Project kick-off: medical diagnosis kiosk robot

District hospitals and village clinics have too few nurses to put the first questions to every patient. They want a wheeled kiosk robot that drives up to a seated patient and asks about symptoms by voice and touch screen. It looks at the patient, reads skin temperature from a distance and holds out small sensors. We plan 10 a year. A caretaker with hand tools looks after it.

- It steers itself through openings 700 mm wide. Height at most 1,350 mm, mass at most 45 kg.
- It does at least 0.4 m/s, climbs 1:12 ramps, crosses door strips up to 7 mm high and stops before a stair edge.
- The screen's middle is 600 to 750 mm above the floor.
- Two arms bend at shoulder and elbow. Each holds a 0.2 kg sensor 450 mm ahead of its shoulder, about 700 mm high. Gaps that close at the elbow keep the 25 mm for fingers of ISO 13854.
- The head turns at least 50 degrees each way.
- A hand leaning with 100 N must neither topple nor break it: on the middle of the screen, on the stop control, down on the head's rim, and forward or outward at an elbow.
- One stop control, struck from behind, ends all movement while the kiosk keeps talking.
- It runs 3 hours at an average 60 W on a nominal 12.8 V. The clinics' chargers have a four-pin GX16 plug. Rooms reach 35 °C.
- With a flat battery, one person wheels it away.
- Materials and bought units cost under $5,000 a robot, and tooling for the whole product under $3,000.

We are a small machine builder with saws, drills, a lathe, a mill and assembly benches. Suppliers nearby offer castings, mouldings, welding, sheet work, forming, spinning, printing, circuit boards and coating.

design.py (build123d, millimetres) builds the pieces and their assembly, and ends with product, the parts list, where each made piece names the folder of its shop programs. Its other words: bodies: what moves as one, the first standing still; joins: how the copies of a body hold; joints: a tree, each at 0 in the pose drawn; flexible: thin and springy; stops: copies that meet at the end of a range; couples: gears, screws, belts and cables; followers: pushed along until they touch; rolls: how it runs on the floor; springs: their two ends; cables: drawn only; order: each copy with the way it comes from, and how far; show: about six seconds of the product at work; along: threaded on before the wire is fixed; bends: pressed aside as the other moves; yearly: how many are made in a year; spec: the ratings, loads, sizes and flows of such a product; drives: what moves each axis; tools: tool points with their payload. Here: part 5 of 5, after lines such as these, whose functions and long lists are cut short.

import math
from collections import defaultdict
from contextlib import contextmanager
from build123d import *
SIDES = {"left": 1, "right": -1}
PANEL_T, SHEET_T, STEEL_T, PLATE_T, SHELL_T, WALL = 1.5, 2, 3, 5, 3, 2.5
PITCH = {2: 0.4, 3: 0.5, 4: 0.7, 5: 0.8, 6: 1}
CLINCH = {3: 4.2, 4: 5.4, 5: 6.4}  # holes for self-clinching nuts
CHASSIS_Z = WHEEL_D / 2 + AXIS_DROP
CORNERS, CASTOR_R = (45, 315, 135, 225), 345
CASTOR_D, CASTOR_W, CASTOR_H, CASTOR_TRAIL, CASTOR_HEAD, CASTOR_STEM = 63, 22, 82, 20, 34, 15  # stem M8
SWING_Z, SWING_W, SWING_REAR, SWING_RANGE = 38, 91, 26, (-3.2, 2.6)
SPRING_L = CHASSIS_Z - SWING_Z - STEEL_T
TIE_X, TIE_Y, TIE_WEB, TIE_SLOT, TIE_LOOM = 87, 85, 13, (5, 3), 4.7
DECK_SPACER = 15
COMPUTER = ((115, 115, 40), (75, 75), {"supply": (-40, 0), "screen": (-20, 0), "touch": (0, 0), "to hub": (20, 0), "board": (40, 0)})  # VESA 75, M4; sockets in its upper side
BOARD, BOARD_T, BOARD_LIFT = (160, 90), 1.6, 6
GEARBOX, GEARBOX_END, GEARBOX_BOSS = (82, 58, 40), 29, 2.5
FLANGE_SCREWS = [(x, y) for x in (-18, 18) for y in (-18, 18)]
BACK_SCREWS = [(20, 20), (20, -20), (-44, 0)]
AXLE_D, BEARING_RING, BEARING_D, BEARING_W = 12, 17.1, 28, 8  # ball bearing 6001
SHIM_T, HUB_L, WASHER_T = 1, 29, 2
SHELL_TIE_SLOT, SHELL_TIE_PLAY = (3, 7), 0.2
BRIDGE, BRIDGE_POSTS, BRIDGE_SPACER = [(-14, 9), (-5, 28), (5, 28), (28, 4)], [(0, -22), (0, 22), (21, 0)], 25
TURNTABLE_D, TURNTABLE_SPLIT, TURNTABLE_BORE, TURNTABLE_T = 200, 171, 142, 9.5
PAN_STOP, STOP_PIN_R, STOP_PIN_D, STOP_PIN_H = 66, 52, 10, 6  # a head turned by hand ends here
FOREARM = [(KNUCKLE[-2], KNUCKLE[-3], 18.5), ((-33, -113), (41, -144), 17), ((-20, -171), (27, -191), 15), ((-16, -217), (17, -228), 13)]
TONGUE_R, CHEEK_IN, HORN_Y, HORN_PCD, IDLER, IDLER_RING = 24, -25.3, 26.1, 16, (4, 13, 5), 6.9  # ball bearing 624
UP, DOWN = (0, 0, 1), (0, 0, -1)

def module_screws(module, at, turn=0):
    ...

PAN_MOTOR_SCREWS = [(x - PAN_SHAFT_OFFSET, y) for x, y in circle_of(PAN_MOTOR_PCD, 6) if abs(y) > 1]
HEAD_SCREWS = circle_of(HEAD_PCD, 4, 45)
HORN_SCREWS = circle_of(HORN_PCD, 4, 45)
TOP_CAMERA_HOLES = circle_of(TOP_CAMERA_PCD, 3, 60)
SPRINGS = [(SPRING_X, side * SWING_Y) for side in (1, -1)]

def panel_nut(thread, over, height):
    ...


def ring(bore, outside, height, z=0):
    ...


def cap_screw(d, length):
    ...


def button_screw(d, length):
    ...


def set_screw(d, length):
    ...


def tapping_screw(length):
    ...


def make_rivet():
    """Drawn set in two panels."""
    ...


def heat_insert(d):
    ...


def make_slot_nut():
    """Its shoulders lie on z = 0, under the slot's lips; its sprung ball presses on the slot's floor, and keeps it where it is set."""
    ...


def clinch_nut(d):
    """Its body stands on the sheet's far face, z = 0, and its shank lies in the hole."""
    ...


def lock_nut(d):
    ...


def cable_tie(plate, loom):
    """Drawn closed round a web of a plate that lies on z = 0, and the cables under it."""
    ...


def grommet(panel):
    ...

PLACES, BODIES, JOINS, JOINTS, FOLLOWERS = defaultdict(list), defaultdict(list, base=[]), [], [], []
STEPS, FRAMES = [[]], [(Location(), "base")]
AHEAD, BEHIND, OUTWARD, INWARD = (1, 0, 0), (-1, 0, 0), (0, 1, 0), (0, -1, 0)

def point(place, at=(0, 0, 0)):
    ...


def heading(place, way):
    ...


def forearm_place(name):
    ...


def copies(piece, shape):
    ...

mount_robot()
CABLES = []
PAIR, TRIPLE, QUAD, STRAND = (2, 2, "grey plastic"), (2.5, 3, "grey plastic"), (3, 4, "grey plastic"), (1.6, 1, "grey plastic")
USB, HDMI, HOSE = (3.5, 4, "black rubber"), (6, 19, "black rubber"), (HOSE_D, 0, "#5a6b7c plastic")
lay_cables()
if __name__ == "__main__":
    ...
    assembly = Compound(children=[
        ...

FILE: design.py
        *copies("Rivet", make_rivet()),  # Rivet
        *copies("Shim", ring(AXLE_D, 18, SHIM_T)),  # Shim
        *copies("End washer", ring(5.3, 15, WASHER_T)),  # End washer
        *copies("Deck spacer", ring(4.3, 8, DECK_SPACER)),  # Deck spacer
        *copies("Bridge spacer", ring(4.3, 8, BRIDGE_SPACER)),  # Bridge spacer
        *copies("Stop pin", ring(5.3, STOP_PIN_D, STOP_PIN_H)),  # Stop pin
        *copies("Board standoff", ring(3, CLINCH[3], SHEET_T + BOARD_LIFT)),  # Board standoff
        *copies("Clinch nut M3", clinch_nut(3)),  # Clinch nut M3
        *copies("Clinch nut M4", clinch_nut(4)),  # Clinch nut M4
        *copies("Clinch nut M5", clinch_nut(5)),  # Clinch nut M5
        *copies("Lock nut", lock_nut(5)),  # Lock nut
        *copies("Castor nut", lock_nut(8)),  # Castor nut
        *copies("Nut M2", panel_nut(2, 4, 1.6)),  # Nut M2
        *copies("Washer M2", ring(2.2, 5, 0.3)),  # Washer M2
        *copies("Washer M4", ring(4.3, 9, 0.8)),  # Washer M4
        *copies("Cable tie", cable_tie(STEEL_T, TIE_LOOM)),  # Cable tie

        *copies("Screen tie", cable_tie(SHELL_T + SHELL_TIE_PLAY, HDMI[0])),  # Screen tie
        *copies("Lead tie", cable_tie(SHELL_T + SHELL_TIE_PLAY, PAIR[0])),  # Lead tie
        *copies("Slot nut", make_slot_nut()),  # Slot nut
        *copies("Grommet", grommet(3)),  # Grommet
        *copies("Neck grommet", grommet(PANEL_T)),  # Neck grommet
        *copies("Tray grommet", grommet(SHEET_T)),  # Tray grommet
        *copies("Insert M3", heat_insert(3)),  # Insert M3
        *copies("Insert M4", heat_insert(4)),  # Insert M4
        *copies("Screw M3x6", button_screw(3, 6)),  # Screw M3x6
        *copies("Screw M3x8", button_screw(3, 8)),  # Screw M3x8
        *copies("Screw M4x8", button_screw(4, 8)),  # Screw M4x8
        *copies("Screw M4x10", button_screw(4, 10)),  # Screw M4x10
        *copies("Screw M4x12", button_screw(4, 12)),  # Screw M4x12
        *copies("Screw M4x16", button_screw(4, 16)),  # Screw M4x16
        *copies("Screw M4x20", button_screw(4, 20)),  # Screw M4x20
        *copies("Screw M4x35", button_screw(4, 35)),  # Screw M4x35
        *copies("Screw M5x8", button_screw(5, 8)),  # Screw M5x8
        *copies("Screw M5x10", button_screw(5, 10)),  # Screw M5x10
        *copies("Screw M5x12", button_screw(5, 12)),  # Screw M5x12
        *copies("Screw M5x16", button_screw(5, 16)),  # Screw M5x16
        *copies("Screw M5x20", button_screw(5, 20)),  # Screw M5x20
        *copies("Screw M5x25", button_screw(5, 25)),  # Screw M5x25
        *copies("Panel screw", button_screw(5, 8)),  # Panel screw
        *copies("Cap screw M2x16", cap_screw(2, 16)),  # Cap screw M2x16
        *copies("Cap screw M2x20", cap_screw(2, 20)),  # Cap screw M2x20
        *copies("Cap screw M5x20", cap_screw(5, 20)),  # Cap screw M5x20
        *copies("Cap screw M5x25", cap_screw(5, 25)),  # Cap screw M5x25
        *copies("Cap screw M5x45", cap_screw(5, 45)),  # Cap screw M5x45
        *copies("Cap screw M6x12", cap_screw(6, 12)),  # Cap screw M6x12
        *copies("Set screw M3x6", set_screw(3, 6)),  # Set screw M3x6
        *copies("Set screw M3x8", set_screw(3, 8)),  # Set screw M3x8
        *copies("Tapping screw 2.2x6.5", tapping_screw(6.5)),  # Tapping screw 2.2x6.5
    ])


def made(folder, material, finish):
    return {"folder": folder, "material": material, "finish": finish}


def unit(name, material, finish, grams, threads=()):
    return {"bought": name, "material": material, "finish": finish, "grams": grams, "threads": list(threads)}


def thread(d, pitch, z0, z1, male=True):
    return [{"male": male, "d": d, "pitch": pitch, "from": [0, 0, z0], "to": [0, 0, z1]}]


def tapped(d, points, z0, z1):
    return [{"male": False, "d": d, "pitch": PITCH[d], "from": [x, y, z0], "to": [x, y, z1]} for x, y in points]


STEEL, SHAFT_STEEL = "mild steel S235", "alloy steel 42CrMo4"
SHEET, ALUMINIUM = "aluminium 5052-H32", "aluminium 6061-T6"
WHITE, BLACK, SLATE = "white paint", "black paint", "#2f3f55 paint"
WHEEL_MOTOR = ("bevel planetary gear motor 12 V 30 W, 50 to 1, back-drivable, 64 rpm, 2.5 N m, Hall encoder, shaft 12 with keyseat, "
               "spring-applied brake 12 V 5 W with a latching hand release that opens the motor's circuit")
SHOULDER_MOTOR = "worm gear motor 12 V 30 W, 600 to 1, 5 rpm, 10 N m, self-locking, slip clutch set to 16 N m, shafts 12 with keyseat and 10"
PAN_MOTOR = "spur gear motor 12 V 6 W, 37 across, 35 rpm, 0.7 N m, Hall encoder"
ELBOW_SERVO = "serial bus servo 7.4 V, metal gears, 3.2 N m, standard case, reports position and current at 3.3 V, with disc horn"
FLANGED_BEARING = "flanged ball bearing F696-2Z, 6 x 15 x 5"
CABLE_TIE = "cable tie 3.6 x 140, nylon, 180 N"
WHEEL = "drive wheel 150 x 32, rubber on aluminium, bore 12 with keyway"
CASTOR = "swivel castor 63 x 22, rubber tyre, 82 high, stem M8 x 15, 50 kg"
TURNTABLE = "turntable bearing 200, aluminium, open centre"
POTENTIOMETER = "potentiometer 10k linear, 16 across, conductive plastic, flatted shaft"
LIMIT_SWITCH = "roller lever microswitch 20 long, changeover, 5 A"
MAIN_SWITCH = "main switch 22 mm with rotary knob, changeover with centre off, 32 V 40 A"
STOP_BUTTON = "emergency stop button for a 22 hole, latching, normally closed, 24 V 3 A"
CHARGE_SOCKET = "charge socket GX16, four pins, 5 A"
FLANGE_THREADS, BACK_THREADS = tapped(5, FLANGE_SCREWS, 0, -12), tapped(4, BACK_SCREWS, -GEARBOX[2], 9 - GEARBOX[2])
HORN_THREADS = [{"male": False, "d": 3, "pitch": PITCH[3], "from": [x, HORN_Y, z], "to": [x, HORN_Y - 3.5, z]} for x, z in HORN_SCREWS]
FOREARM_TIP = (0, 0, FOREARM[-1][0][1])

product = {
    "name": "Medical diagnosis kiosk robot",
    "yearly": 10,
    "pieces": {
        "Chassis": made("chassis", STEEL, "zinc steel"),
        "Skirt frame": made("skirt_frame", STEEL, "zinc steel"),
        "Side panel": made("side_panel", SHEET, WHITE),
        "Front panel": made("front_panel", SHEET, WHITE),
        "Rear panel": made("rear_panel", SHEET, WHITE),
        "Notch wall": made("notch_wall", SHEET, WHITE),
        "Deck": made("deck", "ABS", "white plastic"),
        "Waist": made("waist", "PVC", WHITE),
        "Battery tray": made("battery_tray", SHEET, "aluminium"),
        "Battery strap": made("battery_strap", SHEET, "aluminium"),
        "Battery stop": made("battery_stop", SHEET, "aluminium"),
        "Battery pad": made("battery_pad", "foam", "black rubber"),
        "Leg": made("leg", "aluminium 6063-T6", "aluminium"),
        "Post": made("post", "aluminium 6063-T6", "aluminium"),
        "Castor shoe": made("castor_shoe", ALUMINIUM, "aluminium"),
        "Corner block": made("corner_block", "PA12", "grey plastic"),
        "Corner strut": made("corner_strut", SHEET, "aluminium"),
        "Swing arm": made("swing_arm", STEEL, "zinc steel"),
        "Pivot hanger": made("pivot_hanger", STEEL, "zinc steel"),
        "Pivot bar": made("pivot_bar", SHAFT_STEEL, "blackened steel"),
        "Spring guide": made("spring_guide", ALUMINIUM, "aluminium"),
        "Wheel spring": made("wheel_spring", "spring steel", "zinc steel"),
        "Motor spacer": made("motor_spacer", STEEL, "zinc steel"),
        "Drive bracket": made("drive_bracket", STEEL, "zinc steel"),
        "Axle housing": made("axle_housing", ALUMINIUM, "black anodised aluminium"),
        "Axle": made("axle", SHAFT_STEEL, "blackened steel"),
        "Bearing sleeve": made("bearing_sleeve", ALUMINIUM, "aluminium"),
        "Arm hub": made("arm_hub", ALUMINIUM, "aluminium"),
        "Limit cam": made("limit_cam", "PA12", "grey plastic"),
        "Sensor carrier": made("sensor_carrier", "PA12", "grey plastic"),
        "Bowl": made("bowl", SHEET, WHITE),
        "Frame ring": made("frame_ring", ALUMINIUM, "aluminium"),
        "Shell block": made("shell_block", "PA12", "grey plastic"),
        "Saddle": made("saddle", "PA12", "grey plastic"),
        "Front tray": made("front_tray", SHEET, "aluminium"),
        "Rear tray": made("rear_tray", SHEET, "aluminium"),
        "Motion board": made("motion_board", "FR4", "green plastic"),
        "Front shell": made("front_shell", "ABS", "white plastic"),
        "Rear shell": made("rear_shell", "ABS", "white plastic"),
        "Collar": made("collar", "ABS", "white plastic"),
        "Stop console": made("stop_console", "PA12", WHITE),
        "Screen housing": made("screen_housing", "PA12", WHITE),
        "Bezel": made("bezel", "acrylic", "black plastic"),
        "Top plate": made("top_plate", ALUMINIUM, "aluminium"),
        "Neck ring": made("neck_ring", SHEET, BLACK),
        "Camera box": made("camera_box", "PA12", BLACK),
        "Hose holder": made("hose_holder", "PA12", "grey plastic"),
        "Pan motor plate": made("pan_motor_plate", ALUMINIUM, "aluminium"),
        "Pinion bridge": made("pinion_bridge", ALUMINIUM, "aluminium"),
        "Pillar": made("pillar", ALUMINIUM, "aluminium"),
        "Pan drum": made("pan_drum", "PA12", "grey plastic"),
        "Dome": made("dome", "ABS", "white plastic"),
        "Dome lug": made("dome_lug", "PA12", "grey plastic"),
        "Head plate": made("head_plate", SHEET, BLACK),
        "Head spider": made("head_spider", ALUMINIUM, "aluminium"),
        "Right lamp frame": made("right_lamp_frame", "PA12", SLATE),
        "Left lamp frame": made("left_lamp_frame", "PA12", SLATE),
        "Lamp pane": made("lamp_pane", "acrylic", "#e4e8ec plastic"),
        "Arm plate": made("arm_plate", SHEET, BLACK),
        "Left arm cover": made("left_arm_cover", "PA12", WHITE),
        "Right arm cover": made("right_arm_cover", "PA12", WHITE),
        "Left arm inlay": made("left_arm_inlay", "PA12", BLACK),
        "Right arm inlay": made("right_arm_inlay", "PA12", BLACK),
        "Arm cap": made("arm_cap", "PA12", WHITE),
        "Left cuff": made("left_cuff", "PA12", "grey plastic"),
        "Right cuff": made("right_cuff", "PA12", "grey plastic"),
        "Cuff sleeve": made("cuff_sleeve", "rubber CR", "black rubber") | {"flexible": True},
        "Hose socket": made("hose_socket", "PA12", BLACK),
        "Servo holder": made("servo_holder", "PA12", BLACK),
        "Left knuckle": made("left_knuckle", "PA12", BLACK),
        "Right knuckle": made("right_knuckle", "PA12", BLACK),
        "Forearm": made("forearm", "PA12", WHITE),
        "Wheel motor": unit(WHEEL_MOTOR, "steel", "dark grey paint", 1280, FLANGE_THREADS),
        "Wheel motor shaft": unit(WHEEL_MOTOR, "steel", "steel", 50),
        "Brake lever": unit(WHEEL_MOTOR, "steel", "red paint", 35),
        "Shoulder motor": unit(SHOULDER_MOTOR, "steel", "dark grey paint", 1010, FLANGE_THREADS + BACK_THREADS),
        "Shoulder motor shaft": unit(SHOULDER_MOTOR, "steel", "steel", 76),
        "Wheel centre": unit(WHEEL, "aluminium", "aluminium", 380),
        "Tyre": unit(WHEEL, "rubber", "black rubber", 190),
        "Castor plate": unit(CASTOR, "mild steel", "zinc steel", 38, thread(8, 1.25, 0, CASTOR_STEM)),
        "Castor fork": unit(CASTOR, "mild steel", "zinc steel", 84),
        "Castor wheel": unit(CASTOR, "PP", "black plastic", 66),
        "Battery": unit("LiFePO4 battery 12.8 V 20 Ah, with protection board (BMS) and thermistor", "ABS", "black plastic", 2600),
        "Motor driver": unit("dual DC motor driver 5 to 30 V, 2 x 10 A, 30 A peak, serial, with current limits, readback and time-out", "aluminium", "black paint", 70),
        "Relay": unit("relay module: two relays 30 A with coils 12 V 0.15 A, and a changeover relay fused 2 A with coil 12 V 0.03 A", "PA6", "black plastic", 100),
        "Fuse block": unit("blade fuse block with minus bar, 32 V, main fuse 35 A, five branch fuses and two single fuses", "PA6", "black plastic", 120),
        "Charge diode": unit("ideal diode module 28 V 15 A", "PA6", "black plastic", 12),
        "Servo converter": unit("step-down converter 12 V to 7.4 V, 8 A", "aluminium", "aluminium", 50),
        "Amplifier": unit("USB audio amplifier with microphone input, 5 V, 2 x 1 W", "ABS", "black plastic", 25),
        "USB hub": unit("USB hub with four ports, supply 9 to 24 V", "ABS", "black plastic", 35),
        "Computer": unit("mini PC 25 W for 9 to 19 V, with fan and Bluetooth, VESA 75", "aluminium", "dark grey paint", 520, tapped(4, module_screws(COMPUTER, (0, 0)), 0, 8)),
        "Cliff sensor": unit("infrared time-of-flight cliff sensor 3.3 V, 20 to 200 mm, 10 ms", "FR4", "black plastic", 0.7),
        "Fan": unit("fan 12 V 1.2 W, 60 square, 15 thick, 28 m3/h", "PBT", "black plastic", 35),
        "Main switch": unit(MAIN_SWITCH, "PA6", "black plastic", 40, thread(22, 1.5, -12, -0.5)),
        "Main switch nut": unit(MAIN_SWITCH, "PA6", "black plastic", 4, thread(22, 1.5, 0, 6, False)),
        "Stop button": unit(STOP_BUTTON, "PA6", "black plastic", 14, thread(22, 1.5, -13, -0.5)),
        "Stop button head": unit(STOP_BUTTON, "PA6", "red plastic", 14),
        "Stop button contacts": unit(STOP_BUTTON, "PA6", "grey plastic", 17),
        "Stop button nut": unit(STOP_BUTTON, "PA6", "grey plastic", 4, thread(22, 1.5, 0, 6, False)),
        "Charge socket": unit(CHARGE_SOCKET, "zinc", "nickel", 9, thread(16, 1, 0, 11.5)),
        "Charge socket nut": unit(CHARGE_SOCKET, "brass", "nickel", 1.3, thread(16, 1, 0, 2, False)),
        "Limit switch": unit(LIMIT_SWITCH, "PBT", "black plastic", 1.6),
        "Limit switch lever": unit(LIMIT_SWITCH, "stainless spring steel 301", "steel", 0.25),
        "Potentiometer": unit(POTENTIOMETER, "mild steel", "zinc steel", 6.5, thread(7, 0.75, 1, 7)),
        "Potentiometer shaft": unit(POTENTIOMETER, "aluminium", "aluminium", 1.6),
        "Potentiometer nut": unit(POTENTIOMETER, "brass", "nickel", 0.8, thread(7, 0.75, 0, 2.5, False)),
        "Display": unit("touch screen 8 inch, 1024 x 600 pixels, mini HDMI and USB, 5 V 4 W", "glass", "#14181c plastic", 230),
        "Loudspeaker": unit("loudspeaker 8 ohm 1 W, 50 across", "mild steel", "black paint", 25),
        "Colour camera": unit("USB camera module 32 x 32 with lens, 5 V 1 W", "aluminium", "dark grey paint", 22),
        "Thermal camera": unit("USB thermal camera module 32 x 32 with lens, 5 V 0.5 W", "aluminium", "dark grey paint", 16),
        "Microphone": unit("electret microphone 2 V, 9.7 across", "aluminium", "black paint", 0.8),
        "Top camera": unit("USB mini dome camera, 76 across, 5 V 1.5 W", "ABS", "black plastic", 120, tapped(3, TOP_CAMERA_HOLES, 0, 7)),
        "Lamp board": unit("white LED panel 12 V 0.6 W", "FR4", "white plastic", 12),
        "Pan motor": unit(PAN_MOTOR, "steel", "steel", 175, tapped(3, PAN_MOTOR_SCREWS, 0, -3.5)),
        "Pan motor shaft": unit(PAN_MOTOR, "steel", "steel", 7),
        "Pinion": unit("toothed pulley HTD 5M, 16 teeth, for a 9 mm belt, bore 6", "aluminium", "aluminium", 17, [{"male": False, "d": 3, "pitch": PITCH[3], "from": [8, 0, -10], "to": [3, 0, -10]}]),
        "Pinion journal": {"bought": "ISO2338 6x14"},
        "Pinion bearing outer ring": unit(FLANGED_BEARING, "bearing steel 100Cr6", "steel", 3),
        "Pinion bearing inner ring": unit(FLANGED_BEARING, "bearing steel 100Cr6", "steel", 1.3),
        "Belt": unit("toothed belt HTD 5M, 9 wide, endless, 450 long, 90 teeth", "rubber", "black rubber", 16),
        "Turntable outer ring": unit(TURNTABLE, "aluminium", "aluminium", 200),
        "Turntable inner ring": unit(TURNTABLE, "aluminium", "aluminium", 200, tapped(5, HEAD_SCREWS, TURNTABLE_T + 0.5, 0.5)),
        "Servo": unit(ELBOW_SERVO, "PA6", "black plastic", 61),
        "Servo horn": unit(ELBOW_SERVO, "aluminium", "aluminium", 4, HORN_THREADS),
        "Servo coupler": unit("latching in-line servo connector, 3 pins, 5 A, in an adhesive clip", "PA6", "black plastic", 2.5),
        "Stop coupler": unit("latching in-line connector, keyed, 2 pins, 5 A, in an adhesive clip", "PA6", "black plastic", 2.5),
        "Speaker coupler": unit("latching in-line connector, keyed, 4 pins, 5 A, in an adhesive clip", "PA6", "black plastic", 2.5),
        "Dome trim": unit("rubber edge trim for 3 mm sheet, white, cut from the roll", "rubber", "white plastic", 45) | {"flexible": True},
        "Hose edging": unit("rubber grommet strip for 1.5 mm sheet, cut from the roll", "rubber", "black rubber", 0.8) | {"flexible": True},
        "Axle bearing outer ring": {"bought": "BEARING 6001"},
        "Axle bearing inner ring": {"bought": "BEARING 6001"},
        "Idler bearing outer ring": {"bought": "BEARING 624"},
        "Idler bearing inner ring": {"bought": "BEARING 624"},
        "Key": unit("parallel key DIN6885 A 4 x 4 x 20, steel C45", "steel C45", "steel", 2.4),
        "Motor key": unit("parallel key DIN6885 A 4 x 4 x 16, steel C45", "steel C45", "steel", 1.9),
        "Pivot bush": unit("flanged plain bush 10 x 12 x 7, flange 18, plastic", "PA6", "dark grey plastic", 0.5),
        "Shoulder screw": unit("shoulder screw 8 x 20, M6, ISO 7379, 12.9", "alloy steel 12.9", "blackened steel", 15.1, thread(6, PITCH[6], -2.6, -11)),
        "Rivet": {"bought": "RIVET 2.5x3", "material": "aluminium", "finish": "aluminium"},
        "Shim": unit("shim ring 12 x 18 x 1, steel, DIN 988", "steel", "steel", 1.1),
        "End washer": unit("thick washer DIN 7349 for M5, 15 x 2", "mild steel", "zinc steel", 2.4),
        "Deck spacer": unit("aluminium round spacer M4 x 15, plain, outside 8", "aluminium", "aluminium", 1.45),
        "Bridge spacer": unit("aluminium round spacer M4 x 25, plain, outside 8", "aluminium", "aluminium", 2.4),
        "Stop pin": unit("aluminium round spacer M5 x 6, plain, outside 10", "aluminium", "aluminium", 0.9),
        "Board standoff": {"bought": "STANDOFF M3x8"},
        "Clinch nut M3": {"bought": "CLINCH M3"},
        "Clinch nut M4": {"bought": "CLINCH M4"},
        "Clinch nut M5": {"bought": "CLINCH M5"},
        "Lock nut": {"bought": "ISO7040 M5"},
        "Castor nut": {"bought": "ISO7040 M8"},
        "Nut M2": {"bought": "ISO4032 M2"},
        "Washer M2": {"bought": "ISO7089 M2"},
        "Washer M4": {"bought": "ISO7089 M4"},
        "Cable tie": unit(CABLE_TIE, "PA6", "white plastic", 0.4) | {"flexible": True},
        "Screen tie": unit(CABLE_TIE, "PA6", "white plastic", 0.4) | {"flexible": True},
        "Lead tie": unit(CABLE_TIE, "PA6", "white plastic", 0.4) | {"flexible": True},
        "Slot nut": unit("T-slot nut M4 with sprung ball, for the 20 x 20 profile, slot 6", "mild steel", "zinc steel", 3.5, thread(4, PITCH[4], 1.4, -3.5, False)),
        "Grommet": unit("push-in rubber grommet, hole 20, bore 15, for 3 mm plate", "rubber", "black rubber", 2) | {"flexible": True},
        "Neck grommet": unit("push-in rubber grommet, hole 20, bore 15, for 1.5 mm sheet", "rubber", "black rubber", 1.7) | {"flexible": True},
        "Tray grommet": unit("push-in rubber grommet, hole 20, bore 15, for 2 mm sheet", "rubber", "black rubber", 1.8) | {"flexible": True},
        "Insert M3": {"bought": "INSERT M3x4"},
        "Insert M4": {"bought": "INSERT M4x6"},
        "Screw M3x6": {"bought": "ISO7380 M3x6"},
        "Screw M3x8": {"bought": "ISO7380 M3x8"},
        "Screw M4x8": {"bought": "ISO7380 M4x8", "finish": "zinc steel"},
        "Screw M4x10": {"bought": "ISO7380 M4x10"},
        "Screw M4x12": {"bought": "ISO7380 M4x12"},
        "Screw M4x16": {"bought": "ISO7380 M4x16"},
        "Screw M4x20": {"bought": "ISO7380 M4x20"},
        "Screw M4x35": {"bought": "ISO7380 M4x35", "finish": "zinc steel"},
        "Screw M5x8": {"bought": "ISO7380 M5x8"},
        "Screw M5x10": {"bought": "ISO7380 M5x10"},
        "Screw M5x12": {"bought": "ISO7380 M5x12"},
        "Screw M5x16": {"bought": "ISO7380 M5x16"},
        "Screw M5x20": {"bought": "ISO7380 M5x20"},
        "Screw M5x25": {"bought": "ISO7380 M5x25"},
        "Panel screw": {"bought": "ISO7380 M5x8", "finish": "chrome"},
        "Cap screw M2x16": {"bought": "ISO4762 M2x16"},
        "Cap screw M2x20": {"bought": "ISO4762 M2x20"},
        "Cap screw M5x20": {"bought": "ISO4762 M5x20"},
        "Cap screw M5x25": {"bought": "ISO4762 M5x25"},
        "Cap screw M5x45": {"bought": "ISO4762 M5x45"},
        "Cap screw M6x12": {"bought": "ISO4762 M6x12"},
        "Set screw M3x6": {"bought": "ISO4026 M3x6"},
        "Set screw M3x8": {"bought": "ISO4026 M3x8"},
        "Tapping screw 2.2x6.5": {"bought": "TAPPING 2.2x6.5"},
    },
    "bodies": BODIES,
    "joins": JOINS,
    "joints": JOINTS,
    "followers": FOLLOWERS,
    "springs": [{"copy": f"Wheel spring-{k}", "from": ["base", [*at, CHASSIS_Z]], "to": [f"{name} swing arm", [*at, CHASSIS_Z - SPRING_L]]}
                for k, (name, at) in enumerate(zip(SIDES, SPRINGS), 1)],
    "stops": [{"joint": f"{name} swing arm", "at": end, "between": [f"Swing arm-{k}", f"{piece}-{k}"]}
              for k, name in enumerate(SIDES, 1) for end, piece in zip(SWING_RANGE, ("Shoulder screw", "Spring guide"))],
    "bends": [[f"Cuff sleeve-{k}", piece] for k, name in enumerate(SIDES, 1) for piece in (f"{name.title()} knuckle-1", f"Forearm-{k}")],
    "couples": [{"follows": "pinion", "drive": "head", "between": ["Pinion-1", "Pan drum-1"], "belt": "Belt-1"}],
    "rolls": {"along": [1, 0, 0], "wheels": [[f"{name} wheel", f"Tyre-{k}"] for k, name in enumerate(SIDES, 1)]
              + [[f"castor {k} wheel", f"Castor wheel-{k}"] for k in range(1, len(CORNERS) + 1)]},
    # The head's motor is limited to 0.75 A: 1.05 N m on the pinion, 82 N of belt pull, 4 N m at the head. The belt is set to 50 N a side, so its slack side keeps 9.
    #   Of the 98 N on the pinion the bridge's bearing takes 62, and the motor's shaft 36 of the 50 that it may.
    "drives": [{"joint": "head", "by": ["Pan motor-1", "Pan motor shaft-1"], "rated": 2, "peak": 4, "speed": 50}] + [
        drive for k, name in enumerate(SIDES, 1) for drive in (
            {"joint": f"{name} wheel", "by": [f"Wheel motor-{k}", f"Wheel motor shaft-{k}"], "rated": 2.5, "peak": 6, "speed": 384, "brake": True},
            {"joint": f"{name} shoulder", "by": [f"Shoulder motor-{k}", f"Shoulder motor shaft-{k}"], "rated": 10, "peak": 16, "speed": 30},
            {"joint": f"{name} elbow", "by": [f"Servo-{k}", f"Servo horn-{k}"], "rated": 1.1, "peak": 3.2, "speed": 60})],
    "tools": [{"on": f"Forearm-{k}", "at": point(forearm_place(name), FOREARM_TIP), "payload_kg": 0.2} for k, name in enumerate(SIDES, 1)],
    # Battery rail: LiFePO4 12.8 V 20 Ah, 40 A, through a 35 A main fuse and the main switch to the fuse block's branches; all peaks together are 31 A.
    #   The charger's 4 A enter on the battery's side of the switch, through the ideal diode and a 5 A fuse: it charges switched off, and the socket's pins are dead.
    #   The switch's third position, PUSH, feeds only the wheel brakes, through a 2 A fuse and the brake relay's resting contact, so that it can be wheeled away:
    #   the wheels turn their bevel and planetary gears back. Without any power, the two levers behind the notch lift the brakes and disconnect the motors.
    # Wheel rail: 12.8 V, fused 15 A, through relay 1. Driver 1: both wheel motors, 2.5 A each, limited to 6 A.
    #   The brake relay lifts both spring-applied brakes from it, 0.4 A each, by a two-core lead to each.
    # Torso rail: 12.8 V, fused 15 A, through relay 2. Driver 2: both shoulder motors, 2.5 A each, limited to 4 A. Driver 3, channel 1: the head's motor, 0.5 A, limited to 0.75 A.
    #   The shoulders' worms hold, and their clutches slip at 16 N m. The head needs no brake, and the forearms sink against their gears.
    # The current of all three coils runs through the stop button and switches on the motion board: the button cuts every drive and lets the brakes fall in.
    #   Two-core leads of 1 mm2 reach the motors. Three-core leads join each driver to the board's serial line: it stops after 0.1 s without a command,
    #   and reports its currents and its supply, by which the controller finds a stalled motor or a welded relay.
    # Servo rail: 7.4 V from the 8 A converter on the torso rail, through the board, the hoses and the couplers to both elbow servos, 1.4 A each, 4 A stalled.
    #   Each reports position and current on its signal wire; the controller backs it off when it draws more than the forearm and its payload need.
    # Logic rail: 12.8 V, fused 1 A, to the board, which feeds the coils (0.33 A) and makes 5 V and 3.3 V.
    #   It measures the battery on this rail, warns at 12.6 V and has the computer shut down at 12 V, which leaves a reserve for the brakes.
    #   Fan (0.1 A) and lamps (0.15 A) hang on it behind a diode, which keeps them under 13.8 V while the battery charges.
    #   On 3.3 V, each on a socket of its own: three encoders, two potentiometers, three loops of limit switches, four cliff sensors, the charger's bridge.
    # Computer rails: 12.8 V, fused 4 A to the mini PC and 2 A to the hub. USB gives 5 V to touch screen, three cameras and the amplifier,
    #   which takes the microphone and drives both loudspeakers; a further USB lead joins PC and board.
    "cables": CABLES,
    "order": STEPS[0],
    "show": [
        {"move": {"roll": 400}, "seconds": 1.4},
        {"light": True, "seconds": 0.3},
        {"move": {"head": -45, "left shoulder": 15, "left elbow": 75}, "seconds": 1.3},
        {"move": {"head": 25, "right shoulder": 45, "right elbow": 35, "left shoulder": 45, "left elbow": 40}, "seconds": 1.6},
        {"move": {"head": 0, "right shoulder": 0, "right elbow": 0, "left shoulder": 0, "left elbow": 0}, "seconds": 1.6}],
    "spec": {
        "grams": 40000,
        "volts": 12.8, "watts": 60, "run_hours": 3,
        "loads": [  # a hand on the stop button, on the screen, on the dome's rim and at an elbow
            {"on": "Stop button head-1", "newtons": 100, "way": heading(PLACES["Stop button head"][0], DOWN)}, {"on": "Display-1", "newtons": 100, "way": BEHIND},
            {"on": "Dome-1", "newtons": 100, "way": DOWN, "at": point(PLACES["Dome"][0], (265, 0, 15))},
            {"on": "Right cuff-1", "newtons": 100, "way": OUTWARD}, {"on": "Left cuff-1", "newtons": 100, "way": AHEAD}]},
}
